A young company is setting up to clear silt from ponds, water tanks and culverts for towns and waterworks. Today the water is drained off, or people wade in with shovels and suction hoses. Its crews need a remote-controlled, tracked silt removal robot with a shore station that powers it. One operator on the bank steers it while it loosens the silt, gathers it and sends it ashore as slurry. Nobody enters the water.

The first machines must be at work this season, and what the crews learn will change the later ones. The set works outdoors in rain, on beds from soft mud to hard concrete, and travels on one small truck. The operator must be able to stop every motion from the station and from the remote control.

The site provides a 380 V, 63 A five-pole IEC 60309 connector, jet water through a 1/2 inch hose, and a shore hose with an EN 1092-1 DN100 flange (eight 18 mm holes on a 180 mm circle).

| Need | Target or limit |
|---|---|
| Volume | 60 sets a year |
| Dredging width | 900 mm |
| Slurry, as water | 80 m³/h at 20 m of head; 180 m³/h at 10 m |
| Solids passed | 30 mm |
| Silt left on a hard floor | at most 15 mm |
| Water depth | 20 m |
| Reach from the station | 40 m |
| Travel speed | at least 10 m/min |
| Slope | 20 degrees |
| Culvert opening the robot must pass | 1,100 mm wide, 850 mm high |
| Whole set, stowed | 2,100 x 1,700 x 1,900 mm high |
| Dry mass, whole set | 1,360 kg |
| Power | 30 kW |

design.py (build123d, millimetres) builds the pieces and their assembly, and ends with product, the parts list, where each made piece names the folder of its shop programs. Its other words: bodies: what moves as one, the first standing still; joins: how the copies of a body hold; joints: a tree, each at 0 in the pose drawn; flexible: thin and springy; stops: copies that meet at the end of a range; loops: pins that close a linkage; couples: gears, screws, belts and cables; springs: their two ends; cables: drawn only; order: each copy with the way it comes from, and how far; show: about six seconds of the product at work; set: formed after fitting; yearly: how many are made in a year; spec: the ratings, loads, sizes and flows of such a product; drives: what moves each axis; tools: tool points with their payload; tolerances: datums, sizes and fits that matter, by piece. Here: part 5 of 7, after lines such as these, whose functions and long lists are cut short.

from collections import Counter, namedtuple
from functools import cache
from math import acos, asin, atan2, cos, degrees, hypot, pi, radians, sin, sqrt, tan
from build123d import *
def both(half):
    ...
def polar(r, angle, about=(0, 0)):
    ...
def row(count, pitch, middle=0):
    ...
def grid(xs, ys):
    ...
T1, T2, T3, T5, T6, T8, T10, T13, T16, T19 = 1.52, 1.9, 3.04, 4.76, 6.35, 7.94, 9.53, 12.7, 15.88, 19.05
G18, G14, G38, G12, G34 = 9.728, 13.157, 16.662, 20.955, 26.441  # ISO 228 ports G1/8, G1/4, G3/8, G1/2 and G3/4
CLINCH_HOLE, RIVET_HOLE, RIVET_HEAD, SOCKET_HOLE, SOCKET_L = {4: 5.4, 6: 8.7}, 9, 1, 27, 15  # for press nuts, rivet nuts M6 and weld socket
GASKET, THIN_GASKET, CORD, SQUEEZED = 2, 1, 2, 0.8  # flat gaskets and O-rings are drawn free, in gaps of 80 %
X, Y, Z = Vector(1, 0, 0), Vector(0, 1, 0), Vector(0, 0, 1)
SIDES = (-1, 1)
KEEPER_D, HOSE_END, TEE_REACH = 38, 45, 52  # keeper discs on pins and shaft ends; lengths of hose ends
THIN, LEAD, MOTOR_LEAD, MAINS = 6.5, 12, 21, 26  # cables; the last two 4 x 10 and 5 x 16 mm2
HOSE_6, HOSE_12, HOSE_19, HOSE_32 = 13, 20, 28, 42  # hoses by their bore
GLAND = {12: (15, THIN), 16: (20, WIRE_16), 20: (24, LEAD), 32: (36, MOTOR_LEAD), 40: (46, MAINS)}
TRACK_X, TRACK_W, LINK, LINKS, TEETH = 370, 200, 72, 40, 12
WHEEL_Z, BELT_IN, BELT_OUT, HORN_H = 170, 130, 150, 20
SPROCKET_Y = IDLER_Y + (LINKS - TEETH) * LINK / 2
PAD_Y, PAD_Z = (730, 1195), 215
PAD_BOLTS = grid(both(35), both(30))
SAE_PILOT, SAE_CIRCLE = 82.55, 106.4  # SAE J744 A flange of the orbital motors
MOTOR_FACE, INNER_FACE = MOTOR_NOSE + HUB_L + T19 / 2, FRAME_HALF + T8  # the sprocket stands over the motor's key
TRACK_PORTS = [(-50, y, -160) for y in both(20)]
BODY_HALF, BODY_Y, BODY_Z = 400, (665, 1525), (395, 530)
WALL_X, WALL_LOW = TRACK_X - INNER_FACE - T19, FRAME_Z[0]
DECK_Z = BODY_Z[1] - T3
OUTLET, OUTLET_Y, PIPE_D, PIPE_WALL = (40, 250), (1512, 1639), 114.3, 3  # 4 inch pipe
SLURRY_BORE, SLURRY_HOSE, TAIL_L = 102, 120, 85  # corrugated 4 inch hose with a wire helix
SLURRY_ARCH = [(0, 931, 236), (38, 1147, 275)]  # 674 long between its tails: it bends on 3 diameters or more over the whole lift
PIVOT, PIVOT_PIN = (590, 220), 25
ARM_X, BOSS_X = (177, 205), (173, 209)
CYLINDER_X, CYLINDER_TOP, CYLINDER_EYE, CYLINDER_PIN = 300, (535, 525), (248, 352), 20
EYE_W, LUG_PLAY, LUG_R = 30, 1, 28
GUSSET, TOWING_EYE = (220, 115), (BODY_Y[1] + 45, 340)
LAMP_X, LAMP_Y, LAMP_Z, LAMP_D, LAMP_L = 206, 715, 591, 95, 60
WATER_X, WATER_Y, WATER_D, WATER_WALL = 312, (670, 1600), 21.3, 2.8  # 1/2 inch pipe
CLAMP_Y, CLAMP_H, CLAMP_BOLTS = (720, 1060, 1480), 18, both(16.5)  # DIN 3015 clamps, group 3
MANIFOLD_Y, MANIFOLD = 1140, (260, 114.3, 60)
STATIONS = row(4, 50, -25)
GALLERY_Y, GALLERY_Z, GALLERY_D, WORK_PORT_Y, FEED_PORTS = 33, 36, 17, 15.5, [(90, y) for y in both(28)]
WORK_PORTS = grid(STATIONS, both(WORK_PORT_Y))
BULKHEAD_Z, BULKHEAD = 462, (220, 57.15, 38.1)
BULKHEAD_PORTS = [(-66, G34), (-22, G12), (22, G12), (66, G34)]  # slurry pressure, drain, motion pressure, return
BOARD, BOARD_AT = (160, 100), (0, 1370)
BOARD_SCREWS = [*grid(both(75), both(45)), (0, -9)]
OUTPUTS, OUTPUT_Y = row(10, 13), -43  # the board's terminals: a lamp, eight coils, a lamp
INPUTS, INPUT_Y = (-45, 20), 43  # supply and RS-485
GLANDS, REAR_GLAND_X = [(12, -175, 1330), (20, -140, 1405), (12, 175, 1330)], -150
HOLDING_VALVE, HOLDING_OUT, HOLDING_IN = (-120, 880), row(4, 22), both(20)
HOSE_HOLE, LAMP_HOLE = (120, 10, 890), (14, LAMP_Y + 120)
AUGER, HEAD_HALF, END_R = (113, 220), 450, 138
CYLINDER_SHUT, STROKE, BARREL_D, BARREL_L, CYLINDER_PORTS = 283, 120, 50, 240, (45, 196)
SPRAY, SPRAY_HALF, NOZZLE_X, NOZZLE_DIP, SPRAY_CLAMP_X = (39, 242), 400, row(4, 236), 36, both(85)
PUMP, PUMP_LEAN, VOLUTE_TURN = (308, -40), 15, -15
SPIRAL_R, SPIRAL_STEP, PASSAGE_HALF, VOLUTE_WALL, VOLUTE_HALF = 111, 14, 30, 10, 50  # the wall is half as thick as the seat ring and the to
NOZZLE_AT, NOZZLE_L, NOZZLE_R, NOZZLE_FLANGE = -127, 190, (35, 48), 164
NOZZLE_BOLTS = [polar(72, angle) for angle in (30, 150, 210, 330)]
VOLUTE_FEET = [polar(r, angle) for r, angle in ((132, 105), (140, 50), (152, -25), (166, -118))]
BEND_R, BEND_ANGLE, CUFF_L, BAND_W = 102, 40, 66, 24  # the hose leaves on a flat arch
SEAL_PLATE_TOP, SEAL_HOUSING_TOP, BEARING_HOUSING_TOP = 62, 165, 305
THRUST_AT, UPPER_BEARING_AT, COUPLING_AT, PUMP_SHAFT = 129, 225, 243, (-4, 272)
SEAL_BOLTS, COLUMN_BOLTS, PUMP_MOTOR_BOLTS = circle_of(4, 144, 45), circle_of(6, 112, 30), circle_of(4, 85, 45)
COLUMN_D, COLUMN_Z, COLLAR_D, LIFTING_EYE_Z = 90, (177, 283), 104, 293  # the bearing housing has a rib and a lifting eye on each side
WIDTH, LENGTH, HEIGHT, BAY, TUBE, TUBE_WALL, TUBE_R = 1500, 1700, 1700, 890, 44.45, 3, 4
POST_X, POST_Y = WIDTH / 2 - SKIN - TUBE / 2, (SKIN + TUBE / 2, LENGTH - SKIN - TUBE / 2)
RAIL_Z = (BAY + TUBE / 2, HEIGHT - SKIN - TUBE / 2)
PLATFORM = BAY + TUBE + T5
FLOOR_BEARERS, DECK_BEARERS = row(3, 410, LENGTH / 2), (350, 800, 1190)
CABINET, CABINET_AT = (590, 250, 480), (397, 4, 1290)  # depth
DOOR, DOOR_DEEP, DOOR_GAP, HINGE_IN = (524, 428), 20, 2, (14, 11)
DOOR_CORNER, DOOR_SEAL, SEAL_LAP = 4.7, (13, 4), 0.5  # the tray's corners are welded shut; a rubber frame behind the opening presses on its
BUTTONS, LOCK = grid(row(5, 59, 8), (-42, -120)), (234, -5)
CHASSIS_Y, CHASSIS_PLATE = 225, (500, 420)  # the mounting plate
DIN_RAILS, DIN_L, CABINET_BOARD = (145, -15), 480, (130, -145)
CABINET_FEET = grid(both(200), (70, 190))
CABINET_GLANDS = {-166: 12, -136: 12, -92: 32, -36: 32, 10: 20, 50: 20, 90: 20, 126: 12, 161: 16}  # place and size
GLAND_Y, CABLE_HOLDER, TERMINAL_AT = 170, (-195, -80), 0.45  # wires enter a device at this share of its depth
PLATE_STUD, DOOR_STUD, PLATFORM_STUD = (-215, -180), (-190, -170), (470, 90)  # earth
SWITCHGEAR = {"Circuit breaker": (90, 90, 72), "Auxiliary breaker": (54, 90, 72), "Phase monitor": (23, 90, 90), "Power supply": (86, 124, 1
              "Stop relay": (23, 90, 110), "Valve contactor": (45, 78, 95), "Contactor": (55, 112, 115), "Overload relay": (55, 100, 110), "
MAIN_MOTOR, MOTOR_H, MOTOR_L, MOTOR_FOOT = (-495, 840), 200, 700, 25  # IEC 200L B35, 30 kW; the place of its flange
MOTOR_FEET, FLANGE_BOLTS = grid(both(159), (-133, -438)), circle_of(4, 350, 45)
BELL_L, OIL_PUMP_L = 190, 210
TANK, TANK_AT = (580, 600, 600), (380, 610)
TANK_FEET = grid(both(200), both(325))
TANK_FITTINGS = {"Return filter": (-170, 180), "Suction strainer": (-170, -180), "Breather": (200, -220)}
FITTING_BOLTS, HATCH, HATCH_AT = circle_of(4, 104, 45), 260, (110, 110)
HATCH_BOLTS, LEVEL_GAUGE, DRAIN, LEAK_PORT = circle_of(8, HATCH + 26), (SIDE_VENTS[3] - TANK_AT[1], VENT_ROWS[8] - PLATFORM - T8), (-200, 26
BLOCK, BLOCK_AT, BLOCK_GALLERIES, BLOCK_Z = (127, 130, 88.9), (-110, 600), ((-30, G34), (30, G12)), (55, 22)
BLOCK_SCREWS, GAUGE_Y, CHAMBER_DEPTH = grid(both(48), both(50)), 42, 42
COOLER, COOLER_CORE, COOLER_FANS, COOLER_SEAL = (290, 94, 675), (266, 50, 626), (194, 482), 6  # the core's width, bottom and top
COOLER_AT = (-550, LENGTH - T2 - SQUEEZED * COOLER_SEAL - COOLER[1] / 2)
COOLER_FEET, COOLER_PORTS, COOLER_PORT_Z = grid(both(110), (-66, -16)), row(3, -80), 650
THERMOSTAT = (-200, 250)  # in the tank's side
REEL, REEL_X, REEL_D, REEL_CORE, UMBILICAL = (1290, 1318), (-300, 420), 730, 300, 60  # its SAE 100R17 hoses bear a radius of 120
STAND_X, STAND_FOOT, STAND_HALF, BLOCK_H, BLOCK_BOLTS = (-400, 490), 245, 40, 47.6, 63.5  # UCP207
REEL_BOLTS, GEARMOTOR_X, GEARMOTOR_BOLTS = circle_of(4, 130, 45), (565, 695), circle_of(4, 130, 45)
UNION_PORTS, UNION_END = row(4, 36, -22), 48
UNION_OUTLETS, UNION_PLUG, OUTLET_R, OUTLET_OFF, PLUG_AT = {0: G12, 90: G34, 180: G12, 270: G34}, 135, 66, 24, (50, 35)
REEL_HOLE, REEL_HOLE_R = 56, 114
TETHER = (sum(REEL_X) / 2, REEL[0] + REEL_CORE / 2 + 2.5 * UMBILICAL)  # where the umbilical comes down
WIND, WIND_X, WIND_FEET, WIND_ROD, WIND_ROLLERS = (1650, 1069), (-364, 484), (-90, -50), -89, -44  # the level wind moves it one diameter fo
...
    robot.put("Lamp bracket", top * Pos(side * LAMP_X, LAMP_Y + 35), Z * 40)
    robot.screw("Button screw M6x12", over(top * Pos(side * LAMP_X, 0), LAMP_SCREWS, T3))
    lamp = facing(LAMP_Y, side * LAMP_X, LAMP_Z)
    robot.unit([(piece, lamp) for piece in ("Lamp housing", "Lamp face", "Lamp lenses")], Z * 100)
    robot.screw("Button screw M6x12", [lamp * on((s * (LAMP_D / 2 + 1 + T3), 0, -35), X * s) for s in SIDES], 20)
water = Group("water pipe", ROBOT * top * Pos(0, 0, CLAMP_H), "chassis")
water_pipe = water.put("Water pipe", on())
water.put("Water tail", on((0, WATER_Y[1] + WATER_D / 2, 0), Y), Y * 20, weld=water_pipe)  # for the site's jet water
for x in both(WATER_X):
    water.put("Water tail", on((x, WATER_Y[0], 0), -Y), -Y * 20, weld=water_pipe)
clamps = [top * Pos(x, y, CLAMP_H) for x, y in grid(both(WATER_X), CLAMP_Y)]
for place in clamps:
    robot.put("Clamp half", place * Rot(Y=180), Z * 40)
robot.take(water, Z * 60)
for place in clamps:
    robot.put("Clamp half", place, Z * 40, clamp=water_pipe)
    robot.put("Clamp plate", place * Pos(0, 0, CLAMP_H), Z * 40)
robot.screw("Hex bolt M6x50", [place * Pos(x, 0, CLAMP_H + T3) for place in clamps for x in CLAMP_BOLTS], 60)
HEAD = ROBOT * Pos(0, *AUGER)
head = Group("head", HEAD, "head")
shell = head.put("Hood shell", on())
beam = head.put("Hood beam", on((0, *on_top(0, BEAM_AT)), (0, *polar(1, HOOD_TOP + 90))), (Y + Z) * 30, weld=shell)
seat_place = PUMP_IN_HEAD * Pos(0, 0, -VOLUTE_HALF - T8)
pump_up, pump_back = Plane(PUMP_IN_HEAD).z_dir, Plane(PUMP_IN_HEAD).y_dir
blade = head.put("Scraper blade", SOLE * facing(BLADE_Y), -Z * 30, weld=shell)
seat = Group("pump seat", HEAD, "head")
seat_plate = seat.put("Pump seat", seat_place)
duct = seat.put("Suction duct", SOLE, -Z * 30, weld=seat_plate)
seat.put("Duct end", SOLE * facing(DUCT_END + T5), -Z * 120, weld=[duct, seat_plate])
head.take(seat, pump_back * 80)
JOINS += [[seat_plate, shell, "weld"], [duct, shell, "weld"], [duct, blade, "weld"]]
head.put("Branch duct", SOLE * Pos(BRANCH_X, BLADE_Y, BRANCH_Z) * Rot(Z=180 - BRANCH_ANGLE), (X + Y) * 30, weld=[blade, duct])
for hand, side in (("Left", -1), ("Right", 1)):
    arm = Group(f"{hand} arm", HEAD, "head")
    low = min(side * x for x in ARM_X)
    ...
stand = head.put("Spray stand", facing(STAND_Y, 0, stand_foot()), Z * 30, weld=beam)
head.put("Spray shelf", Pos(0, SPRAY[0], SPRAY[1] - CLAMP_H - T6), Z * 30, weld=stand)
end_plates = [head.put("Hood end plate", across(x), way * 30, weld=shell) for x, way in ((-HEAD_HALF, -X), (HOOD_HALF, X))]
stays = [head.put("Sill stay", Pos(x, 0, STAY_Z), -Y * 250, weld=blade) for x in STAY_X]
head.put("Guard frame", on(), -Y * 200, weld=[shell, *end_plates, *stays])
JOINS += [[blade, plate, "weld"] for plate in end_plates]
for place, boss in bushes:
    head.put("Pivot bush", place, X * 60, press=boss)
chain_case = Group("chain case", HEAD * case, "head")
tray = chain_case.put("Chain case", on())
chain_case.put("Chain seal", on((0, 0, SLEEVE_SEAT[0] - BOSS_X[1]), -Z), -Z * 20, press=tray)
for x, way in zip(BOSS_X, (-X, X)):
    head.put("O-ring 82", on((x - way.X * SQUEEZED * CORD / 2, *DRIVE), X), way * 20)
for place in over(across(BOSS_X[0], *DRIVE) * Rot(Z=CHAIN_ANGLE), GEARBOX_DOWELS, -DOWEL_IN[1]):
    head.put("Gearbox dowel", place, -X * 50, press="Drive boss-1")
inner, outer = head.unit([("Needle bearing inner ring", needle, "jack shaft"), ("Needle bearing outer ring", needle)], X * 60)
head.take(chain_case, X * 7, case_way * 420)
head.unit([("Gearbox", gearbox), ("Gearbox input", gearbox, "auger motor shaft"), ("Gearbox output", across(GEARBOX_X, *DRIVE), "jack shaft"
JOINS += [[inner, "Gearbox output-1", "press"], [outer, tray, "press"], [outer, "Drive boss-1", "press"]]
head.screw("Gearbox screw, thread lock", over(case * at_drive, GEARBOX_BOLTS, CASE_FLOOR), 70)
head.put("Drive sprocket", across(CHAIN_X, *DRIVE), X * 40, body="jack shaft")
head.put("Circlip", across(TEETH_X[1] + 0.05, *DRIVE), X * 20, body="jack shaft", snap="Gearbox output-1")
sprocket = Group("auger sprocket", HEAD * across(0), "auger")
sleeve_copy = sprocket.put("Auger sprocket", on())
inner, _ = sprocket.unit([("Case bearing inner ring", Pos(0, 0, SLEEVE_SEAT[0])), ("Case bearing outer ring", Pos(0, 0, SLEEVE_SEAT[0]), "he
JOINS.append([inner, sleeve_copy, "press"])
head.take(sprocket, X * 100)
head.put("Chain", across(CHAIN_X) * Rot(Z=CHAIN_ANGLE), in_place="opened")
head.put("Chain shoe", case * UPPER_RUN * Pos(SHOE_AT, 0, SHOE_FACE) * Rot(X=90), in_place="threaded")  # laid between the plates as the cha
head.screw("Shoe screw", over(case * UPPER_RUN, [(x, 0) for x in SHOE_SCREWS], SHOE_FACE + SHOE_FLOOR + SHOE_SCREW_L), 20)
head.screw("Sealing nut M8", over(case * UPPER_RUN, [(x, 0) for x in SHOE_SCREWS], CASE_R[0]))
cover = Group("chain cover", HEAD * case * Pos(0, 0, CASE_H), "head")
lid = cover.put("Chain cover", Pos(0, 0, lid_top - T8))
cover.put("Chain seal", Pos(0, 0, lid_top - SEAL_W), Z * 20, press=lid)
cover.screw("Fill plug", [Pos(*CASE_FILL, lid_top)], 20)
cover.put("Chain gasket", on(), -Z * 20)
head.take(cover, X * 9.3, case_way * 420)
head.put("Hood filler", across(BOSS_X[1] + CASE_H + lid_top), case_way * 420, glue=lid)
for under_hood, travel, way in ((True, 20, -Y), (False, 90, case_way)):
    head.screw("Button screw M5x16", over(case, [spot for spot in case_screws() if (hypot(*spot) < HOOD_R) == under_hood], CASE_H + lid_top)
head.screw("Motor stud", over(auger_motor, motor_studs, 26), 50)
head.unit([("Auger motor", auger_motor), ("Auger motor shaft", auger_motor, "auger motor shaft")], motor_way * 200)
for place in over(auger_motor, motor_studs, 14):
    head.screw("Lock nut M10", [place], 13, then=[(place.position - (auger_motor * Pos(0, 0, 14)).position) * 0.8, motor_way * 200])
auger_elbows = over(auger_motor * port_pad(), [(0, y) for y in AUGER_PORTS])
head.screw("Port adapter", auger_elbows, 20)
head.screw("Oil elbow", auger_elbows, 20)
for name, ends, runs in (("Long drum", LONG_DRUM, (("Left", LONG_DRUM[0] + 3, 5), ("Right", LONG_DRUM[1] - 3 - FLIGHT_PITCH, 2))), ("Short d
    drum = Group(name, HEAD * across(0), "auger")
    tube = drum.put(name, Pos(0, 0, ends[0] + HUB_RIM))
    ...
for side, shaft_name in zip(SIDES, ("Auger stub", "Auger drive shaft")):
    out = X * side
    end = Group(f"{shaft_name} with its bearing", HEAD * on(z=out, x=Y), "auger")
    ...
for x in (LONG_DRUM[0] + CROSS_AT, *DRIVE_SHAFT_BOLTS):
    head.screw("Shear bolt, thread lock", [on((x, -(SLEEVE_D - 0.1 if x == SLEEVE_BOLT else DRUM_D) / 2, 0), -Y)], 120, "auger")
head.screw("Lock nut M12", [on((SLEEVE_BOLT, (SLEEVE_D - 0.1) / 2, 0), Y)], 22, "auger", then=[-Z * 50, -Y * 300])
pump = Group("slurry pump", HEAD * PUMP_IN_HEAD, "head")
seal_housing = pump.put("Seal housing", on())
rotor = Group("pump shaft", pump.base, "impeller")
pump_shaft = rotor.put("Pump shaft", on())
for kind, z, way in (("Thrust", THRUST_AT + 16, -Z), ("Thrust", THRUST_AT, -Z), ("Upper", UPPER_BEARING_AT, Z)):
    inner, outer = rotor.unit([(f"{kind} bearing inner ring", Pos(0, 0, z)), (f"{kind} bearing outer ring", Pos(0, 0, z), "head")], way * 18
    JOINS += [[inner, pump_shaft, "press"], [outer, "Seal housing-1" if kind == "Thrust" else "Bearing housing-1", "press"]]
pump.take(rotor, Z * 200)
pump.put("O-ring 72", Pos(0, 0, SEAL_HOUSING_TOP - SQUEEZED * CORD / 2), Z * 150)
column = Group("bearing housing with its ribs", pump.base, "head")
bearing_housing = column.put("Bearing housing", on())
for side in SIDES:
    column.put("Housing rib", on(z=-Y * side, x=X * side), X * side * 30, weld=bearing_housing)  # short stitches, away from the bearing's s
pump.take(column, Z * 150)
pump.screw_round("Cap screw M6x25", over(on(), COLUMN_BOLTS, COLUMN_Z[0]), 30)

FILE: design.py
for seat_at, way, holder in ((115, Z, seal_housing), (71, -Z, "Seal plate-1")):
    seal_seat, seal_head = pump.unit([("Seal seat", on((0, 0, seat_at), way)), ("Seal head", on((0, 0, seat_at), -way), "impeller")], -Z * 150)
    JOINS += [[seal_seat, holder, "press"], [seal_head, pump_shaft, "press"]]
plate = Group("seal plate", pump.base, "head")
plate.put("Seal plate", on())
for name, (_, z) in zip(("O-ring 58", "O-ring 66"), O_GROOVES):
    plate.put(name, Pos(0, 0, z + O_GROOVE_W / 2), in_place="opened")  # stretched over the spigot
pump.take(plate, -Z * 100)
volute = Rot(Z=VOLUTE_TURN)
pump.put("Volute", volute, -Z * 100)
pump.screw("Cap screw M8x30", over(on(), SEAL_BOLTS, 72))
pump.screw("Fill plug", [on((0, 45.5, FILL_PLUG_AT), Y)], 20)
pump.put("Pump key", Pos(8.5, 0, PUMP_KEYS[0]), X * 10, -Z * 80, body="impeller")
pump.put("Impeller", on(), -Z * 100, body="impeller")
pump.put("Keeper", on((0, 0, IMPELLER_HUB[0]), -Z), -Z * 60, body="impeller")
pump.screw("Impeller screw, thread lock", [on((0, 0, IMPELLER_HUB[0] - T5), -Z)], 60, "impeller")
pump.put("Wear plate", Pos(0, 0, -VOLUTE_HALF), -Z * 40)
pump.put("Pump key", Pos(8.5, 0, PUMP_KEYS[1]), X * 6, Z * 80, body="impeller")
pump.put("Pump coupling", Pos(0, 0, COUPLING_AT), Z * 80, body="impeller")
pump_motor = Pos(0, 0, BEARING_HOUSING_TOP)
pump.put("O-ring 63", pump_motor * Pos(0, 0, -SQUEEZED * CORD / 2), Z * 20)
pump.unit([("Pump motor", pump_motor), ("Pump motor shaft", pump_motor, "impeller")], Z * 60)
pump.screw_round("Cap screw M8x25", over(pump_motor, PUMP_MOTOR_BOLTS, 12), 30)
pump.screw("Motor plug", [pump_motor * place for place in motor_plugs()], 20)
pump.screw("Lifting eye", [on((side * COLLAR_D / 2, 0, LIFTING_EYE_Z), X * side, -Z) for side in SIDES], 20)
for place, name in zip(pump_ports(), ("Large hose end", "Large hose end", "Hose end")):
    pump.screw(name, [pump_motor * place])
nozzle_face = volute * on((NOZZLE_AT, NOZZLE_L + SQUEEZED * GASKET, 0), Y, -X)
pump.put("Stub gasket", nozzle_face * Pos(0, 0, -SQUEEZED * GASKET), Plane(nozzle_face).z_dir * 20)
stub_place = Pos(0, BEND_R, T10) * Rot(X=-BEND_ANGLE) * Pos(0, -BEND_R)
stub = Group("hose stub", pump.base * nozzle_face, "head")
stub_flange = stub.put("Stub flange", on())
stub_pipe = stub.put("Discharge bend", Pos(0, 0, T10), Z * 30, weld=stub_flange)
stub_tail = stub.put("Hose tail", stub_place, Z * 30, weld=stub_pipe)
pump.take(stub, Plane(nozzle_face).z_dir * 40)
pump.screw_round("Cap screw M8x20", over(nozzle_face, NOZZLE_BOLTS, T10), 21)
head.take(pump, pump_back * 450)
head.screw("Cap screw M10x25", over(seat_place, in_seat(VOLUTE_FEET), 0, -Z))

# Spray bar, TIG welded, and guard
spray_place = on((0, *SPRAY), X, (0, *polar(1, 180 + NOZZLE_DIP)))
spray = Group("spray bar", HEAD * spray_place, "head")
bar = spray.put("Spray bar", on())
water_elbows = [on((side * SPRAY_HALF, *SPRAY), X * side, (0, *polar(1, rise))) for side, rise in zip(SIDES, (25, 25))]
for place in water_elbows:
    spray.put("Water elbow", spray_place.inverse() * place, Z * (30 if place.position.X > 0 else -30), weld=bar)
for z in NOZZLE_X:
    spray.put("Pipe socket", on((WATER_D / 2, 0, z), X), X * 20, weld=bar)
spray.screw("Nozzle", [on((WATER_D / 2 + 22, 0, z), X) for z in NOZZLE_X])
clamps = [Pos(x, *SPRAY) * Rot(Z=90) for x in SPRAY_CLAMP_X]
for place in clamps:
    head.put("Clamp half", place * Rot(Y=180), Z * 40)
head.take(spray, Z * 30, -Y * 100)
for place in clamps:
    head.put("Clamp half", place, Z * 40, clamp=bar)
head.screw("Cap screw M6x45", [place * Pos(x, 0, CLAMP_H) for place in clamps for x in CLAMP_BOLTS], 50)
head.put("Guard", on(), -Y * 60)
head.screw("Guard screw", guard_screws())
robot.take(head, -Y * 400)


def pinned(piece, length, place, body):
    """A headed pin, held by a keeper on its far end."""
    robot.put(piece, place, Plane(place).z_dir * (length + 10), body=body)
    robot.put("Keeper", place * on((0, 0, -length), -Z), Plane(place).z_dir * -2, Vector(0, -60, 80) if body == "head" else Plane(place).z_dir * -20, body=body)
    robot.screw("Keeper screw, thread lock", [place * on((0, 0, -length - T5), -Z)], 20, body)


cylinder_way = Vector(0, *CYLINDER_EYE) - Vector(0, *CYLINDER_TOP)
BANJOS = {}
for hand, side in (("left", -1), ("right", 1)):
    pinned("Pivot pin", PIVOT_PIN_L, on((side * (BOSS_X[1] + LUG_PLAY + T10), *PIVOT), X * side), "chassis")
    barrel = on((side * CYLINDER_X, *CYLINDER_TOP), cylinder_way, X)
    eye = barrel * Pos(0, 0, CYLINDER_L)
    robot.unit([("Cylinder barrel", barrel, f"{hand} barrel"), ("Cylinder rod", eye, f"{hand} rod"), ("Cylinder rod eye", eye, f"{hand} rod")], Plane(barrel).y_dir * 120)
    for spot, body in ((CYLINDER_TOP, "chassis"), (CYLINDER_EYE, "head")):
        pinned("Cylinder pin", CYLINDER_PIN_L, on((side * (CYLINDER_X + EYE_W / 2 + LUG_PLAY + T10), *spot), X * side), body)
    BANJOS[hand] = [barrel * on((0, 38, z), Y, (-side * cos(radians(turn)), 0, -sin(radians(turn)))) for z, turn in zip(CYLINDER_PORTS, (0, 50))]
    robot.screw("Banjo", BANJOS[hand], 30, f"{hand} barrel")

# The slurry hose from the pump to the outlet: two clamps on a barbed tail at each end
stub_end = Pos(0, *AUGER) * PUMP_IN_HEAD * nozzle_face * stub_place * Pos(0, 0, TAIL_L)
outlet_end = on_outlet(OUTLET_Y[0] - TAIL_L, -Y)
for body, spigot, end, clear in (("head", stub_tail, stub_end, 75), ("chassis", outlet_tail, outlet_end, 5)):
    way = Plane(end).z_dir * (CUFF_L + clear)
    cuff = robot.put("Hose cuff", end * Pos(0, 0, -CUFF_L), way, -Z * 300, body=body, press=spigot)
    for z in row(2, 30, -(CUFF_L + BAND_W) / 2):
        robot.put("Hose clamp", end * Pos(0, 0, z), way, -Z * 300, body=body, clamp=cuff)

for side in SIDES:
    robot.take(TRACK_UNITS[side], X * side * 350)
    for y, way in zip(PAD_Y, (Y, -Y)):
        robot.screw("Hex bolt M12x20", [on((side * (WALL_X - T5), y + u, PAD_Z + v), -X * side) for u, v in PAD_BOLTS], then=[way * 170, -Z * 300])

# The station's frame, MAG welded
station = Group("station", on(), "station")
MIDDLE = Pos(0, LENGTH / 2)
rails = lambda z, end, side: [(end, MIDDLE * Rot(Z=turn) * Pos(0, POST_Y[0] - LENGTH / 2, z)) if turn % 180 == 0 else (side, MIDDLE * Rot(Z=turn) * Pos(0, -POST_X, z)) for turn in (0, 90, 180, 270)]
base = []
for piece, place in rails(TUBE / 2, "Base end rail", "Base side rail"):
    base.append(station.put(piece, place, *[Z * 60] * bool(base), weld=base[-1:] + base[:1] * (len(base) == 3)))
for y in FLOOR_BEARERS:
    station.put("Bearer", Pos(0, y, TUBE / 2), Z * 60, weld=base[1::2])
posts = []
for k, (piece, turn, x) in enumerate((("Left post", 0, -POST_X), ("Right post", 0, POST_X), ("Left post", 180, -POST_X), ("Right post", 180, POST_X))):
    place = MIDDLE * Rot(Z=turn) * Pos(x, POST_Y[0] - LENGTH / 2, TUBE + POST_L / 2) * Rot(Y=-90)
    posts.append(station.put(piece, place, Z * 60, weld=[base[k - 1], base[k]]))
station.put("Floor plate", MIDDLE * Pos(0, 0, TUBE), Z * 1700, weld=base)
ON_PLATFORM, UNDER, tubes = Pos(0, 0, PLATFORM), [-Y * 1800], list(posts)
for z in RAIL_Z:
    level = [station.put(piece, place, -Plane(place).y_dir * 60, weld=[posts[k], posts[(k + 1) % 4]]) for k, (piece, place) in enumerate(rails(z, "End rail", "Side rail"))]
    tubes += level
    if z == RAIL_Z[0]:
        bearers = [station.put("Bearer", Pos(0, y, z), Z * 60, weld=level[1::2]) for y in DECK_BEARERS]
        plate = Group("platform with its nuts", on(), "station")
        platform = plate.put("Platform", MIDDLE * Pos(0, 0, PLATFORM - T5))
        plate.press_nuts(6, over(ON_PLATFORM, CABINET_LEG_SCREWS, -T5, -Z), platform)
        plate.put("Press stud", Pos(*PLATFORM_STUD, PLATFORM - T5), -Z * 20, press=platform)
        station.take(plate, Z * 800)
        JOINS += [[platform, other, "weld"] for other in level]
        for x, _ in MOTOR_FEET[::2]:
            station.put("Motor pad", ON_PLATFORM * Pos(MAIN_MOTOR[0] + x, MAIN_MOTOR[1]), Z * 30, weld=platform)
        cheeks = [station.put("Fairlead cheek", across(x), -Z * 150, weld=[platform, bearers[-1], level[2]]) for x in (FAIRLEAD_X[0] - T6, FAIRLEAD_X[1])]
nip_guards = [Pos(TETHER[0], y, PLATFORM - T5) * Rot(Z=turn) for y, turn in zip(NIP_GUARD_Y, (180, 0))]
for end, place in zip(("front", "rear"), nip_guards):
    apron = Group(f"{end} nip guard with its nuts", place, "station")
    sheet = apron.put("Nip guard", on())
    apron.press_nuts(6, over(on(), [(x, SAFETY_EDGE_Y) for x in SAFETY_EDGE_SCREWS], T3 - NIP_GUARD[1]), sheet)
    station.take(apron, -Z * 150)
    JOINS += [[sheet, other, "weld"] for other in cheeks]

# Rivet nuts for panels and roof, each set in the post or rail behind its screw
side_panel = lambda side: on((side * (WIDTH / 2 - T2), LENGTH / 2, 0), X * side, Y * side)
PANELS = [("Rear panel", on((0, LENGTH - T2, 0), Y, -X), END_PANEL_SCREWS), ("Front panel", facing(T2), END_PANEL_SCREWS), ("Side panel", side_panel(-1), SIDE_PANEL_SCREWS),
          ("Side panel", side_panel(1), SIDE_PANEL_SCREWS), ("Roof", MIDDLE * Pos(0, 0, HEIGHT - T2), lid_screws())]


def off_axis(tube, point):
    piece, number = tube.split("-")
    local = (PLACES[piece][int(number) - 1].inverse() * Pos(point)).position
    return hypot(local.Y, local.Z)


for _, place, spots in PANELS:
    seats = over(place, spots, -RIVET_HEAD)
    JOINS += [[name, min(tubes, key=lambda tube: off_axis(tube, seat.position)), "stake"] for name, seat in zip(station.screw("Rivet nut", seats, 20), seats)]


def bolted(spots, thick):
    station.screw("Hex bolt M12x30", over(ON_PLATFORM, spots, thick), 50)
    station.screw("Lock nut M12", over(ON_PLATFORM, spots, -T5, -Z), 100, then=UNDER)


def earth_point(group, place, weld_to=None):
    """Lug, toothed washer and nut on a stud, where the paint is masked. Gives the place where the wire leaves."""
    way = Plane(place).z_dir * 20
    if weld_to:
        group.put("Weld stud", place, way, weld=weld_to)
        place = place * Pos(0, 0, 0.8)
    group.put("Earth lug", place, way)
    group.put("Earth lock washer", place * Pos(0, 0, 1), way)
    group.screw("Earth nut", [place * Pos(0, 0, 1.7)], 20)
    return place * on((0, 22, 4.5), Y)


station.put("Slot guard", Pos(TETHER[0], TETHER_SLOT[1], PLATFORM - T5), -Y * 20, Z * 100, glue=platform)
for k, spot in reversed(list(enumerate(FAIRLEAD, 1))):
    place = on((TETHER[0], *spot), X)
    station.unit([("Fairlead axle", place), ("Fairlead roller", place, f"fairlead roller {k}")], Z * (100 if k < 3 else -100))
    station.screw("Hex bolt M12x20", [on((x + side * T6, *spot), X * side) for x, side in zip(FAIRLEAD_X, SIDES)], then=[Z * (900 if spot[1] > PLATFORM else -200)])
safety_edges = [place * Pos(0, SAFETY_EDGE_Y, -NIP_GUARD[1]) for place in nip_guards]
for place in safety_edges:
    station.put("Safety edge", place, -Z * 80)
    station.screw("Button screw M6x12", over(place, [(x, 0) for x in SAFETY_EDGE_SCREWS], -3, -Z), 80)
station.gland(12, ON_PLATFORM * Pos(*NIP_GLAND), T5, [-Z * 100, Y * 200])
platform_earth = earth_point(station, ON_PLATFORM * Pos(*PLATFORM_STUD) * Rot(Z=-90))


for x in STAND_X:
    station.put("Reel stand", ON_PLATFORM * Pos(x, REEL[0]), Z * 800)
bolted(STAND_BOLTS, T5)


# Motor and oil pump
power_place = on((*MAIN_MOTOR, PLATFORM + T10 + MOTOR_H), Y, -X)
power = Group("motor and oil pump", power_place, "station")
power.unit([("Main motor", on()), ("Main motor rotor", on(), "main rotor")])
power.put("Jaw coupling", on(), Z * 100, body="main rotor", press="Main motor rotor-1")
power.put("Bell housing", on(), Z * 200)
power.screw_round("Hex bolt M16x35", over(on(), FLANGE_BOLTS, -16, -Z), 36)
power.unit([("Oil pump", Pos(0, 0, BELL_L)), ("Oil pump shaft", Pos(0, 0, BELL_L), "main rotor")], Z * 80)
power.screw("Cap screw M10x25", over(Pos(0, 0, BELL_L), [(x, 0) for x in both(SAE_CIRCLE / 2)], 14), 30)
station.take(power, Z * 800)
station.screw("Hex bolt M16x60", over(ON_PLATFORM, placed(MOTOR_FEET, MAIN_MOTOR), -T5, -Z), 120, then=UNDER)
for feet, way in ((MOTOR_FEET[:2], [-X * 200]), (MOTOR_FEET[2:], [X * 60, Z * 800])):
    station.screw("Lock nut M16", over(ON_PLATFORM, placed(feet, MAIN_MOTOR), T10 + MOTOR_FOOT), 25, then=way)

# Oil tank, MAG welded and leak tested
tank_place = ON_PLATFORM * Pos(*TANK_AT, T8)
tank = Group("oil tank", tank_place, "station")
tank_shell = tank.put("Tank shell", on())
tank_side = tank.put("Tank side", across(TANK[0] / 2 - T3), X * 30, weld=tank_shell)
gauge = on((TANK[0] / 2, *LEVEL_GAUGE), X, Y)
for place in over(gauge, [(0, y) for y in both(38)], -T3, -Z):
    tank.put("Weld nut M10", place, -X * 20, weld=tank_side)
tank.put("Tank baffle", facing(T3 / 2), Z * 600, weld=[tank_shell, tank_side])
tank_ends = [tank.put("Tank end", facing(y + T3 / 2), Z * 600, weld=[tank_shell, tank_side]) for y in both(TANK[1] / 2 - 8)]
tank_top = Pos(0, 0, TANK[2] + T6)
tank_lid = tank.put("Tank top", Pos(0, 0, TANK[2]), Z * 30, weld=[tank_shell, tank_side, *tank_ends])
for x, _ in TANK_FEET[::2]:
    tank.put("Tank foot", Pos(x, 0, -T8), -Z * 30, weld=tank_shell)
for spot in (DRAIN, THERMOSTAT):
    tank.put("Weld socket", on((TANK[0] / 2, *spot), X), X * 20, weld=tank_side)
tank.put("Weld socket", tank_top * Pos(*LEAK_PORT), Z * 20, weld=tank_lid)
for name, spot in TANK_FITTINGS.items():
    tank.put(name, tank_top * Pos(*spot), Z * 560)
    tank.screw("Button screw M6x12", over(tank_top * Pos(*spot), FITTING_BOLTS, 6), 20)
tank.put("Hatch gasket", tank_top * Pos(*HATCH_AT), Z * 30)
tank.put("Tank hatch", tank_top * Pos(*HATCH_AT, SQUEEZED * GASKET), Z * 30)
tank.screw("Button screw M6x12", over(tank_top * Pos(*HATCH_AT), HATCH_BOLTS, SQUEEZED * GASKET + T3), 20)
tank.put("Level gauge", gauge, X * 30)
tank.screw("Gauge bolt", over(gauge, [(0, y) for y in both(38)], 8), 30)
tank.screw("Large plug", [on((TANK[0] / 2, *DRAIN), X)], 20)
thermostat = on((TANK[0] / 2, *THERMOSTAT), X)
tank.screw("Oil thermostat", [thermostat], 60)
tank.screw("Hose end", [tank_top * Pos(*LEAK_PORT)])
station.take(tank, Z * 20, -X * 20, Z * 780)
bolted(placed(TANK_FEET, TANK_AT), T8)

block_place = ON_PLATFORM * Pos(*BLOCK_AT)
relief = Group("relief block", block_place, "station")
relief.put("Relief block", on())
BLOCK_MOUTHS = [on(mouth, -way, (0, 1, 1) if way == -X else None) for _, mouth, way in block_ports()]
for name, place in zip(["Large hose end"] * 2 + ["Hose end"] * 2 + ["Large oil elbow", "Relief cartridge", "Relief cartridge", "Hose end", "Large plug"], BLOCK_MOUTHS):
    relief.screw(name, [place], 60)
station.take(relief, Z * 800)
station.screw("Cap screw M8x16", over(block_place, BLOCK_SCREWS, -T5, -Z), 100, then=UNDER)
cooler = ON_PLATFORM * Pos(*COOLER_AT)
radiator = Group("oil cooler with its seal", cooler, "station")
radiator.put("Cooler seal", facing(COOLER[1] / 2 + COOLER_SEAL), Y * 20, glue=radiator.put("Oil cooler", on()))
station.take(radiator, Y * 250)
station.screw("Cap screw M8x16", over(cooler, COOLER_FEET, -T5, -Z), 100, then=UNDER)


def wind_sprocket(group, body):
    name = group.put("Wind sprocket", Pos(0, 0, WIND_CHAIN_X), Z * 170, body=body)
    group.screw("Set screw", [on((0, 23.5, WIND_CHAIN_X + 13), Y)], 20, body)
    return name


# Level wind and hose reel
wind = Group("level wind", on((0, *WIND), X, Y), "station")
wind.unit([("Wind frame", on()), ("Wind screw", on(), "wind screw"), ("Wind carriage", Pos(0, 0, TETHER[0]), "wind carriage")])
wind_sprockets = [wind_sprocket(wind, "wind screw")]
station.take(wind, Z * 60, Y * 200)
bolted(WIND_BOLTS, T8)
reel_axis = on((0, *REEL), X, Y)
reel = Group("hose reel", reel_axis, "reel")
drum = reel.put("Reel drum", Pos(0, 0, REEL_X[0]))

for z, way in ((REEL_X[0] - T5, -Z), (REEL_X[1], Z)):
    cheek = Group(f"reel flange at {z:.0f}", reel_axis * Pos(0, 0, z), "reel")
    flange = cheek.put("Reel flange", on())
    for place in over(on(), REEL_BOLTS, T5 * (way.Z < 0), -way):
        cheek.put("Weld nut M10", place, -way * 20, weld=flange)
    for spot in REEL_HOLES * (way.Z < 0):
        cheek.put("Reel grommet", Pos(*spot), Z * 20)
    reel.take(cheek, way * 30)
    JOINS.append([flange, drum, "weld"])
reel_end = Pos(0, 0, REEL_X[1] + T5)
spindle = Group("reel shaft", reel_axis * reel_end, "reel")
reel_shaft = spindle.put("Reel shaft", on())
spindle.put("Reel hub", on(), -Z * 30, weld=reel_shaft)
reel.take(spindle, Z * 30)
reel.screw("Reel bolt, thread lock", over(reel_end, REEL_BOLTS, 12.7), 31)
reel.unit([("Rotary union", Pos(0, 0, STAND_X[0]), "station"), ("Union rotor", Pos(0, 0, STAND_X[0]))], -Z * 30)
reel.screw_round("Reel bolt, thread lock", over(Pos(0, 0, REEL_X[0] - T5), REEL_BOLTS, -12.7, -Z), 31)
reel_outlets = [(size, Pos(0, 0, STAND_X[0]) * place) for size, place in union_outlets()]
for size, place in reel_outlets:
    reel.screw("Large port adapter" if size == G34 else "Port adapter", [place], 20)
    reel.screw("Large swivel elbow" if size == G34 else "Oil elbow", [place], 11, then=[-Z * 60, Plane(place).z_dir * 300])
reel.put("Umbilical coil", Pos(0, 0, REEL_X[0]), in_place="wound")
reel.unit([("Pillow block", Pos(0, 0, STAND_X[1]), "station"), ("Pillow block insert", Pos(0, 0, STAND_X[1]))], Z * 240)
reel.screw("Set screw", [on((0, 23.5, STAND_X[1] + 20.5), Y)], 20)
reel.put("Reel key", reel_end * Pos(12.5, 0, REEL_KEY[0]), X * 20)
wind_sprockets.append(wind_sprocket(reel, "reel"))
reel.unit([("Gearmotor", Pos(0, 0, GEARMOTOR_X[0]), "station"), ("Gearmotor sleeve", Pos(0, 0, GEARMOTOR_X[0]))], Z * 150)
reel.put("Gearmotor bracket", reel_axis.inverse() * ON_PLATFORM * Pos(GEARMOTOR_X[1], REEL[0]), Z * 100, body="station")
reel.screw("Hex bolt M10x20", over(Pos(0, 0, GEARMOTOR_X[1]), GEARMOTOR_BOLTS, T6), 24, "station")
station.take(reel, Z * 20, -X * 12 - Y * 6, Z * 800)
for x, inward in zip(STAND_X, (55, -52)):
    spots = [(x, REEL[0] + y) for y in both(BLOCK_BOLTS)]
    station.screw("Hex bolt M12x40", over(ON_PLATFORM, spots, STAND_H + 18), 50)
    station.screw("Lock nut M12", over(ON_PLATFORM, spots, STAND_H - T5, -Z), 120, then=[X * inward, Z * 30, Y * 700])
bolted(BRACKET_BOLTS, T6)
station.put("Wind chain", on((WIND_CHAIN_X, *REEL), X, (0, WIND[0] - REEL[0], WIND[1] - REEL[1])), in_place="opened")

# Cabinet, TIG welded
for side in SIDES:
    leg = Group(f"cabinet leg {side}", ON_PLATFORM * Pos(CABINET_AT[0] + side * 225, CABINET_AT[1] + 130) * Rot(Z=90 - 90 * side), "station")
    leg.press_nuts(6, over(on(), [(-25, y) for y in both(60)], LEG_H - T3, -Z), leg.put("Cabinet leg", on()))
    station.take(leg, Z * 20, -Y * 300)
station.screw("Button screw M6x16", over(ON_PLATFORM, CABINET_LEG_SCREWS, T3), 20)

cabinet = Group("cabinet", Pos(CABINET_AT), "station")
cabinet_shell = cabinet.put("Cabinet shell", on())
inside = facing(CHASSIS_Y)
plate = Group("mounting plate with its nuts", cabinet.base, "station")
mounting = plate.put("Mounting plate", on())
plate.press_nuts(4, over(inside, din_screws(), -T2, -Z), mounting)
for place in over(inside, placed(BOARD_SCREWS, CABINET_BOARD), -T2):
    plate.put("Stand-off", place, Y * 20, press=mounting)
plate_earth = earth_point(plate, inside * Pos(*PLATE_STUD), mounting)
cabinet.take(plate, -Y * 260)
JOINS.append([mounting, cabinet_shell, "weld"])
cabinet_floor = Pos(0, 0, T1 - CABINET[2] / 2)
lids = [cabinet.put("Cabinet top", Pos(0, 0, CABINET[2] / 2 - T1), Z * 30, weld=cabinet_shell), cabinet.put("Cabinet bottom", cabinet_floor * Pos(0, 0, -T1), -Z * 30, weld=cabinet_shell)]
hinge_places = [on((*HINGE, side * (CABINET[2] / 2 - T1)), -Z * side) for side in SIDES]
hinge_bosses = [cabinet.put("Hinge boss", place, -Y * 30, weld=lid) for place, lid in zip(hinge_places, lids[::-1])]
cabinet_front = Group("cabinet front", cabinet.base, "station")
door_frame = cabinet_front.put("Cabinet front", facing(T1))
cabinet_front.put("Door stop", Pos(0, 0, LOCK[1]), Y * 30, weld=door_frame)
cabinet.take(cabinet_front, -Y * 30)
JOINS += [[door_frame, other, "weld"] for other in (cabinet_shell, *lids)]
din_rails = {z: cabinet.put("DIN rail", inside * Pos(0, z), -Y * 300) for z in DIN_RAILS}
cabinet.screw("Button screw M4x10", over(inside, din_screws(), 1))
for name in SWITCHGEAR:
    for x, z in din_places(name):
        cabinet.put(name, inside * Pos(x, z), -Y * 300, snap=din_rails[z])
cabinet.put("Driver board", inside * Pos(*CABINET_BOARD, 10 - T2), -Y * 300)
cabinet.screw("Button screw M3x6", over(inside, placed(BOARD_SCREWS, CABINET_BOARD), 11.6 - T2))
cabinet.gland(40, Pos(*mains_gland(), CABINET[2] / 2), T1, [-Z * 20, -Y * 120, -Z * 20, -Y * 200])
for x, size in CABINET_GLANDS.items():
    cabinet.gland(size, cabinet_floor * on((x, GLAND_Y, -T1), -Z), T1, [Z * 30, -Y * 300])
for spot in top_glands():
    cabinet.gland(12, Pos(*spot, CABINET[2] / 2), T1, [-Z * 15, -Y * 300])
cabinet.put("Door seal", on((0, T1, 0), Y), in_place="opened", glue=door_frame)  # folded to pass the opening
station.take(cabinet, Z * 5, -Y * 400)
station.screw("Button screw M6x12", over(cabinet.base * cabinet_floor, CABINET_FEET), 50, then=[-Y * 400])
remote = cabinet.base * cabinet_floor * Pos(-60, 90)
station.unit([("Radio remote", remote), ("Remote stop button", remote * Pos(0, 15, 50))], Z * 40, -Y * 200)
JOINS.append(["Radio remote-1", lids[1], "rests"])

door = Group("door", cabinet.base, "door")
door_leaf = door.put("Door", on())
for x, z in grid(*[both((size - DOOR_CORNER) / 2) for size in DOOR]):
    door.put("Door corner", on((x, 0, z), Y), Y * 30, weld=door_leaf)
door_earth = earth_point(door, on((DOOR_STUD[0], T1, DOOR_STUD[1]), Y, -X), door_leaf)
door.put("Cable holder", on((CABLE_HOLDER[0], T1, CABLE_HOLDER[1]), Y), Y * 20, glue=door_leaf)
caps = ["Red button", "Green button", "Green button", "Red button", "Green button", "Green button", "Selector knob", "Green button", "Selector knob", "Red button"]
for (x, z), cap in zip(BUTTONS, caps):
    JOINS.append([*door.unit([("Button holder", facing(0, x, z)), (cap, facing(0, x, z))], -Y * 40), "press"])  # each cap moves in its holder
door.screw("Contact block", [on((x, T1, z), Y) for x, z in BUTTONS])
lock = facing(0, *LOCK)
door.unit([("Lock housing", lock), ("Lock barrel", lock, "latch")], -Y * 40)
door.screw("Lock nut", [lock * on((0, 0, -T1), -Z)])
door.put("Lock cam", lock * Rot(Z=-90), Y * 30, body="latch")  # unlocked; a quarter turn brings it behind the door stop
door.screw("Cam screw, thread lock", [lock * on((0, 0, CAM_AT - 3), -Z)], body="latch")
station.take(door, -Y * 100)
for place, boss in zip(hinge_places, hinge_bosses):
    station.put("Hinge pin", cabinet.base * place * Pos(0, 0, -T1), -Plane(place).z_dir * 36, -Y * 100, press=boss)

# Panels and roof, and last the robot
rear_panel = Group("rear panel", PANELS[0][1], "station")
rear_panel.press_nuts(4, over(Pos(-INLET[0], INLET[1]), INLET_SCREWS, 0, -Z), rear_panel.put("Rear panel", on()))
antenna = Pos(-ANTENNA[0], ANTENNA[1], T2)
rear_panel.screw("Antenna", [antenna], 20)
rear_gauge, rear_stop = [Pos(-x, z, T2) for x, z in (REAR_GAUGE, REAR_STOP)]
rear_panel.screw("Pressure gauge", [rear_gauge], 30)
rear_panel.screw("Gland nut M12", [place * on((0, 0, -T2), -Z) for place in (antenna, rear_gauge)], 20)
JOINS.append([*rear_panel.unit([("Button holder", rear_stop), ("Stop mushroom", rear_stop)], Z * 40), "press"])
rear_panel.screw("Contact block", [rear_stop * on((0, 0, -T2), -Z)])
station.take(rear_panel, Y * 60)
station.screw("Panel screw", over(rear_panel.base, END_PANEL_SCREWS, T2))
for piece, place, spots in PANELS[1:-1]:
    station.put(piece, place, Plane(place).z_dir * 60)
    station.screw("Panel screw", over(place, spots, T2))
roof = Group("roof with its nuts", PANELS[-1][1], "station")
roof.press_nuts(6, over(Pos(*ROOF_HATCH_AT), ROOF_HATCH_SCREWS, 0, -Z), roof.put("Roof", on()))
station.take(roof, Z * 60)
station.screw("Panel screw", over(roof.base, lid_screws(), T2))
roof_hatch = roof.base * Pos(*ROOF_HATCH_AT, T2)
station.put("Roof hatch", roof_hatch, Z * 30)
station.screw("Button screw M6x12", over(roof_hatch, ROOF_HATCH_SCREWS, T2))
inlet = on((INLET[0], LENGTH, INLET[1]), Y, -X)
station.put("Mains inlet", inlet, Y * 100)
station.screw("Button screw M4x12", over(inlet, INLET_SCREWS, 6))
station.take(robot, Vector(robot.way(-Y)) * 1800)

# ======== Hoses and cables
#
# 380 V, 63 A, 5 x 16 mm2 from the mains inlet to the breaker with earth-leakage trip:
#   16 mm2 -> star-delta contactors, 57 A;  line contactor -> overload relay -> U1 V1 W1, and delta and star contactors -> U2 V2 W2, by two leads of 4 x 10 mm2 with 33 A each
#   auxiliary breaker, 6 A -> inverter -> reel motor, 2.7 A, 0 to 10 r/min either way while its key is held;  the cooler's fans, 0.6 A;  phase monitor;  power supply
#   earth: 16 mm2 from the supply lead to the terminal strip, and on to studs on mounting plate and platform; a wire to the door's stud, and a core in each motor's lead
# 24 V, 20 A, fused on the terminal strip. The power supply is set to 25.5 V: 106 % in the cabinet, 94 % on the robot after the 3 V that the umbilical loses at most
#   red door buttons, rear mushroom, the reel's two safety edges, the oil thermostat and the receiver's stop contact, in series -> stop relay
#   its three contacts, under 1 A each -> the starter's coils;  the inverter's safe torque off;  the valve contactor, whose mirror contact it watches
#   valve contactor, 8.6 A of 25 -> terminal strip -> both driver boards
#   antenna -> receiver -> RS-485 -> the inverter, and the cabinet's driver board -> two unloading solenoids, 0.8 A each
#   slip ring -> umbilical, 7 A with RS-485 -> the robot's driver board -> two lamps, 0.9 A each, and four valves, 1.25 A each; they centre when the radio is lost
# Oil, 14 MPa, in parts for 16: 66 L/min -> slurry pump's motor;  29 L/min -> valves -> left track, lift, auger, right track;  return -> cooler -> filter -> tank
CABLES, EARTH = [], "#9fc020 plastic"


def mouth(group, place, out=0, body=None):
    """Where a hose or cable leaves its fitting, along the place's z axis."""
    return body or group.body, group.base * place * Pos(0, 0, out)


def via(group, *points, body=None):
    return [(body or group.body, Vector(group.point(p))) for p in points]


def cable(d, first, stops, last, finish="black rubber"):
    points = [first[1].position, *[p for _, p in stops], last[1].position]
    ways = [Plane(first[1]).z_dir, *[((b - a).normalized() + (c - b).normalized()).normalized() for a, b, c in zip(points, points[1:], points[2:])], -Plane(last[1]).z_dir]
    bodies = [first[0], *[body for body, _ in stops], last[0]]
    CABLES.append({"d": d, "finish": finish, "through": [[body, [round(v, 2) for v in p], [round(v, 4) for v in way]] for body, p, way in zip(bodies, points, ways)]})


def elbow_end(place, rise, reach):
    return place * on((reach, 0, rise), X)


# Jet water and slurry. Each water hose is 535 long: its ends stand 470 apart at work, and 501 with the head right down
for side, place, lifted, route in zip(SIDES, water_elbows, (2, 3), ([(-441, 249, 512), (-423, 345, 653), (-329, 555, 572)], [(399, 363, 528), (276, 418, 583), (259, 472, 597)])):
    cable(HOSE_12, mouth(head, elbow_end(place, *WATER_ELBOW)), via(robot, *route[:lifted], body="head") + via(robot, *route[lifted:]), mouth(robot, top * on((side * WATER_X, WATER_Y[0], CLAMP_H), -Y), 36))
cable(SLURRY_HOSE, mouth(robot, stub_end, body="head"), via(robot, SLURRY_ARCH[0], body="head") + via(robot, SLURRY_ARCH[1]), mouth(robot, outlet_end))

# Oil on the robot
inboard = [mouth(robot, bulkhead * on((x, 0, 0), -Z), HOSE_END) for x, _ in BULKHEAD_PORTS]
valve_ports = [mouth(robot, place, HOSE_END) for place in over(bank, WORK_PORTS + FEED_PORTS, 0, -Z)]
motor_ports = [mouth(pump, pump_motor * place, HOSE_END) for place in pump_ports()]
cable(HOSE_19, motor_ports[1], via(robot, (28, 780, 600), (30, 890, 528), (90, 1000, 440), (180, 1150, 412), (165, 1260, 412), (85, 1390, 445)), inboard[3])
cable(HOSE_19, motor_ports[0], via(robot, (-18, 780, 600), (-10, 890, 528), (-60, 1000, 430), (-170, 1150, 412), (-165, 1260, 412), (-85, 1390, 445)), inboard[0])
cable(HOSE_12, motor_ports[2], via(robot, (-20, 690, 480), (-60, 900, 400), (-150, 1130, 385), (-120, 1260, 415), (-40, 1390, 440)), inboard[1])
cable(HOSE_12, inboard[2], via(robot, (50, 1370, 430), (95, 1245, 415)), valve_ports[9])
cable(HOSE_12, mouth(robot, bulkhead * on((BULKHEAD_PORTS[3][0] + TEE_REACH, 0, -28), X)), via(robot, (195, 1410, 455), (150, 1260, 445), (125, 1175, 410)), valve_ports[8])

for side, k in zip(SIDES, (0, 6)):
    for port, z in zip(valve_ports[k:], both(20)):
        cable(HOSE_12, port, via(robot, (side * 135, 1160 + z, 355), (side * 168, 1260, 225 + 1.5 * z)), mouth(robot, on((side * (TRACK_X - MOTOR_FACE + TRACK_PORTS[0][2]), SPROCKET_Y - 75, WHEEL_Z + z), -Y)))
holding = Pos(*HOLDING_VALVE, DECK_Z - 32)
for port, x, z in zip(valve_ports[2:], HOLDING_IN[::-1], (430, 405)):
    cable(HOSE_6, port, via(robot, (x - 85, 1055, z)), mouth(robot, holding * on((x, 45, 0), Y)))
for port, place, route, x in zip(valve_ports[4:], auger_elbows, ([(142, 425, 630), (125, 510, 645), (125, 590, 545)], [(110, 405, 590), (100, 480, 590), (95, 570, 510)]), (130, 105)):
    cable(HOSE_12, mouth(head, elbow_end(place, *SWIVEL_ELBOW[G12])), via(robot, *route[:2], body="head") + via(robot, route[2], (x, 680, 475), (x - 20, 900, 400), (10, 1050, 330 + x * 0.6)), port)
for (hand, side), outlets in zip((("left", -1), ("right", 1)), (HOLDING_OUT[:2], HOLDING_OUT[2:])):
    routes = ([(140, 510, 530), (85, 600, 490), (75, 680, 480)], [(220, 440, 565), (135, 505, 560), (65, 600, 470), (50, 680, 455)])
    for place, x, route in zip(BANJOS[hand], outlets, routes):
        cable(HOSE_6, mouth(robot, elbow_end(place, 9, BANJO_REACH), body=f"{hand} barrel"), via(robot, *[(side * u, v, w) for u, v, w in route]), mouth(robot, holding * on((x, -45, 0), -Y)))

# Current on the robot
board = Pos(*BOARD_AT, DECK_Z + 17)
outputs = [mouth(robot, board * on((x, OUTPUT_Y - 5, 0), -Y)) for x in OUTPUTS]
for (x, side), output in zip(grid(STATIONS, SIDES), outputs[1:]):
    y = MANIFOLD_Y + side * 56
    cable(THIN, mouth(robot, bank * Pos(x, side * 56, MANIFOLD[2] + 76)), via(robot, (x + 2, y + 8, 690), *([(x + 8, y + 35, 701), (x + 14, y + 135, 695)] if side < 0 else [(x + 3, y + 36, 693)]), (x * 0.8 + 10 - 6 * side, 1252, 660), (x / 2 + 10 + 6 * side, 1280, 585)), output)
for side, (_, x, y), output in zip(SIDES, GLANDS[::2], outputs[::9]):
    lamp_hole = (side * LAMP_X, LAMP_HOLE[1])
    cable(THIN, mouth(robot, on((side * LAMP_X, LAMP_Y + LAMP_L, LAMP_Z), Y), 14), via(robot, (*lamp_hole, 545), (*lamp_hole, 515), (side * 195, 900, 475), (x, 1260, 466), (x, y - 26, 467), (x, y - 4, 485), (x, y, 506), (x, y, 530), (x, y, 562), (x * 0.85, y - 25, 590), (x * 0.45, y - 50, 565)), output)
_, x, y = GLANDS[1]
breakout, inputs = on((0, 1690, 640), -Z), [mouth(robot, board * on((u, INPUT_Y + 5, 0), Y)) for u in INPUTS]
way_in = [(-125, 1660, 500), *[(REAR_GLAND_X, v, BULKHEAD_Z) for v in (1590, 1555, BODY_Y[1], 1500)], (x - 6, y + 60, 442), (x, y + 12, 452), (x, y, 490), (x, y, 505), (x, y, 530), (x, y, 575), (x + 35, y + 12, 620), (x + 85, y + 28, 585)]
cable(LEAD, mouth(robot, breakout * Pos(-22, 0)), via(robot, *way_in), inputs[0])
cable(4, mouth(robot, on(way_in[-1], (1, 0, -0.3))), via(robot, (INPUTS[1] - 15, y + 29, 565)), inputs[1], "blue plastic")

# The umbilical comes down from the reel through level wind and platform, and parts into its hoses behind the robot
cable(UMBILICAL, mouth(station, on((*TETHER, REEL[1]), -Z)), via(station, (*TETHER, WIND[1] + WIND_ROLLERS), body="wind carriage") + via(station, (*TETHER, BAY)), mouth(robot, breakout * Rot(X=180)))
for x, thread in BULKHEAD_PORTS:
    cable(HOSE_19 if thread == G34 else HOSE_12, mouth(robot, breakout * Pos(x / 5, 0)), via(robot, (x * 0.8, 1690, 530)), mouth(robot, bulkhead * Pos(x, 0, BULKHEAD[2]), HOSE_END))
for x in both(WALL_X - T10 / 2):  # two wire ropes from its grip take the reel's pull off the hoses
    cable(6, mouth(robot, breakout * Pos(x / 8, 0)), via(robot, (x * 0.55, 1680, 500)), mouth(robot, on((x, *TOWING_EYE), (0, 1, 1)), 30), "steel")
# The umbilical's inner end passes the drum's slot, its hoses side by side, to the union's outlets
reel_tails = [(HOSE_19 if size == G34 else HOSE_12, elbow_end(place, *SWIVEL_ELBOW[size]), []) for size, place in reel_outlets]
reel_tails.append((LEAD, Pos(0, 0, STAND_X[0]) * union_plug(), [(*polar(REEL_HOLE_R - r, UNION_PLUG), REEL_X[0] + z) for r, z in ((22, -27), (5, 15))]))
for (d, start, route), (y, z) in zip(reel_tails, ((0, 45), (20, 10), (0, -40), (-20, 10), (22, -25))):
    cable(d, mouth(reel, start), via(reel, *route, (start.position.X / 2 + 20, start.position.Y / 2, REEL_X[0] + 220 + z)), mouth(reel, on((T3 - REEL_CORE / 2, y, TETHER[0] + z), (1, 0, -0.35))))

# Oil in the station
pump_mouths = [mouth(power, Pos(0, 0, BELL_L) * place) for place, _ in OIL_PUMP_PORTS]
block_mouths = [mouth(relief, place, HOSE_END) for place in BLOCK_MOUTHS[:4]]
union_ports = [mouth(reel, Pos(0, 0, STAND_X[0]) * on((0, 80, z), Y), body="station") for z in UNION_PORTS]
tank_port = lambda name, high: mouth(tank, tank_top * on((TANK_FITTINGS[name][0] - 80, TANK_FITTINGS[name][1], high / 2 + 6), -X))
cooler_ports = [mouth(station, cooler * facing(-COOLER[1] / 2, x, COOLER_PORT_Z), 40) for x in COOLER_PORTS]
cable(HOSE_32, tank_port("Suction strainer", 70), via(station, (-30, 520, 1440), (-150, 770, 1170), (-290, 945, 1045)), pump_mouths[2])
cable(HOSE_19, pump_mouths[0], via(station, (-440, 1020, 1410), (-260, 800, 1350), (-200, 450, 1180), (-150, 400, 1040)), block_mouths[0])
cable(HOSE_12, pump_mouths[1], via(station, (-440, 1070, 1450), (-220, 790, 1400), (-110, 470, 1200), (-80, 415, 1050)), block_mouths[2])
cable(HOSE_19, block_mouths[1], via(station, (-170, 800, 1110), (-335, 905, 1450), (-405, 1170, 1525)), union_ports[2])
cable(HOSE_12, block_mouths[3], via(station, (-110, 800, 1120), (-305, 885, 1490), (-365, 1170, 1535)), union_ports[3])
cable(HOSE_19, union_ports[1], via(station, (-455, 1365, 1540)), cooler_ports[0])
cable(HOSE_19, mouth(relief, elbow_end(BLOCK_MOUTHS[4], *LARGE_ELBOW)), via(station, (-25, 790, 1160), (-270, 880, 1530), (-510, 1180, 1590)), cooler_ports[1])
cable(HOSE_19, cooler_ports[2], via(station, (-620, 1300, 1595), (-480, 1000, 1600), (-100, 810, 1590)), tank_port("Return filter", 64))
cable(HOSE_12, union_ports[0], via(station, (-470, 1150, 1580), (-250, 900, 1640), (200, 865, 1672)), mouth(tank, tank_top * Pos(*LEAK_PORT), HOSE_END))
cable(THIN, mouth(relief, BLOCK_MOUTHS[7], HOSE_END), via(station, (-150, 660, 1450), (-300, 900, 1665), (-345, 1400, 1610)), mouth(rear_panel, rear_gauge * on((0, 0, -20), -Z)))


# Current in the station
def terminal(name, side, off=0, n=0, out=0):
    """The upper (1) or lower (-1) terminals of a device on its rail."""
    (x, z), (_, high, deep) = din_places(name)[n], SWITCHGEAR[name]
    return mouth(cabinet, inside * on((x + off, z + side * high / 2, deep * TERMINAL_AT + out), Y * side))


def laid(d, first, corners, last, finish="black rubber"):
    """In straight runs: it leaves each end square, and bends at the corners."""
    stubs = [(body, (place * Pos(0, 0, 3.5 * d)).position) for body, place in (first, last)]
    line, through = [(first[0], first[1].position), stubs[0], *corners, stubs[1], (last[0], last[1].position)], []
    line[1:-1] = [(body, b) for (_, a), (body, b), (_, c) in zip(line, line[1:], line[2:]) if (b - a).get_angle(c - b) > 1]
    for k, ((body, a), (next_body, b)) in enumerate(zip(line, line[1:])):
        way, cut = (b - a).normalized(), min(3.4 * d, (b - a).length / (1 if k in (0, len(line) - 2) else 2) - 0.5)
        through += [(body, a + way * cut * (k > 0), way), (next_body, b - way * cut * (k < len(line) - 2), way)]
    CABLES.append({"d": d, "finish": finish, "through": [[body, [round(v, 2) for v in p], [round(v, 4) for v in way]] for body, p, way in through]})


def out_of_cabinet(k, first, before, after, last, finish="black rubber"):
    x, size = list(CABINET_GLANDS.items())[k]
    d, floor = GLAND[size][1], -CABINET[2] / 2
    laid(d, first, via(cabinet, *before, (x, GLAND_Y, floor + 15 + 2 * d), (x, GLAND_Y, floor - 32 - 3 * d)) + via(station, *after), last, finish)


cabinet_board = inside * Pos(*CABINET_BOARD, 17 - T2)
cabinet_outputs = [mouth(cabinet, cabinet_board * on((x, OUTPUT_Y - 5, 0), -Y)) for x in OUTPUTS]
for k, (x, _) in enumerate(BLOCK_GALLERIES):
    out_of_cabinet(k, cabinet_outputs[k], [(20, 212, -208 + 10 * k), (-110 + 25 * k, 205, -165)], [(250, 250, 1000 + 10 * k), (0, 290, 1030), (x + BLOCK_AT[0], 480, 1075)], mouth(relief, on((x, -20, BLOCK[2] + 40), -Y)))
out_of_cabinet(2, terminal("Contactor", -1, n=1), [], [(165, 258, 962), (-60, 268, 985), (-240, 470, 1379)], mouth(power, on((-80, 230, -250), -X)))
out_of_cabinet(3, terminal("Overload relay", -1), [], [(205, 286, 970), (-60, 292, 990), (-240, 540, 1379)], mouth(power, on((-80, 230, -180), -X)))
fans = [mouth(station, cooler * facing(-COOLER[1] / 2, x, z), 80) for z in COOLER_FANS for x in both(20)]
out_of_cabinet(4, terminal("Terminal strip", -1, -38), [], [(400, 292, 1008), (45, 292, 1008), (45, 945, 955), (-560, 945, 955), (-570, 1400, 965)], fans[0])
laid(LEAD, fans[1], [], fans[3])
out_of_cabinet(5, terminal("Terminal strip", -1, -25), [], [(445, 292, 1022), (65, 292, 1022), (65, 925, 955), (-590, 925, 955), (-590, 1245, 1010), (-570, 1265, 1262)], mouth(reel, on((0, 0, STAND_X[0] - 90), -Z), body="station"))
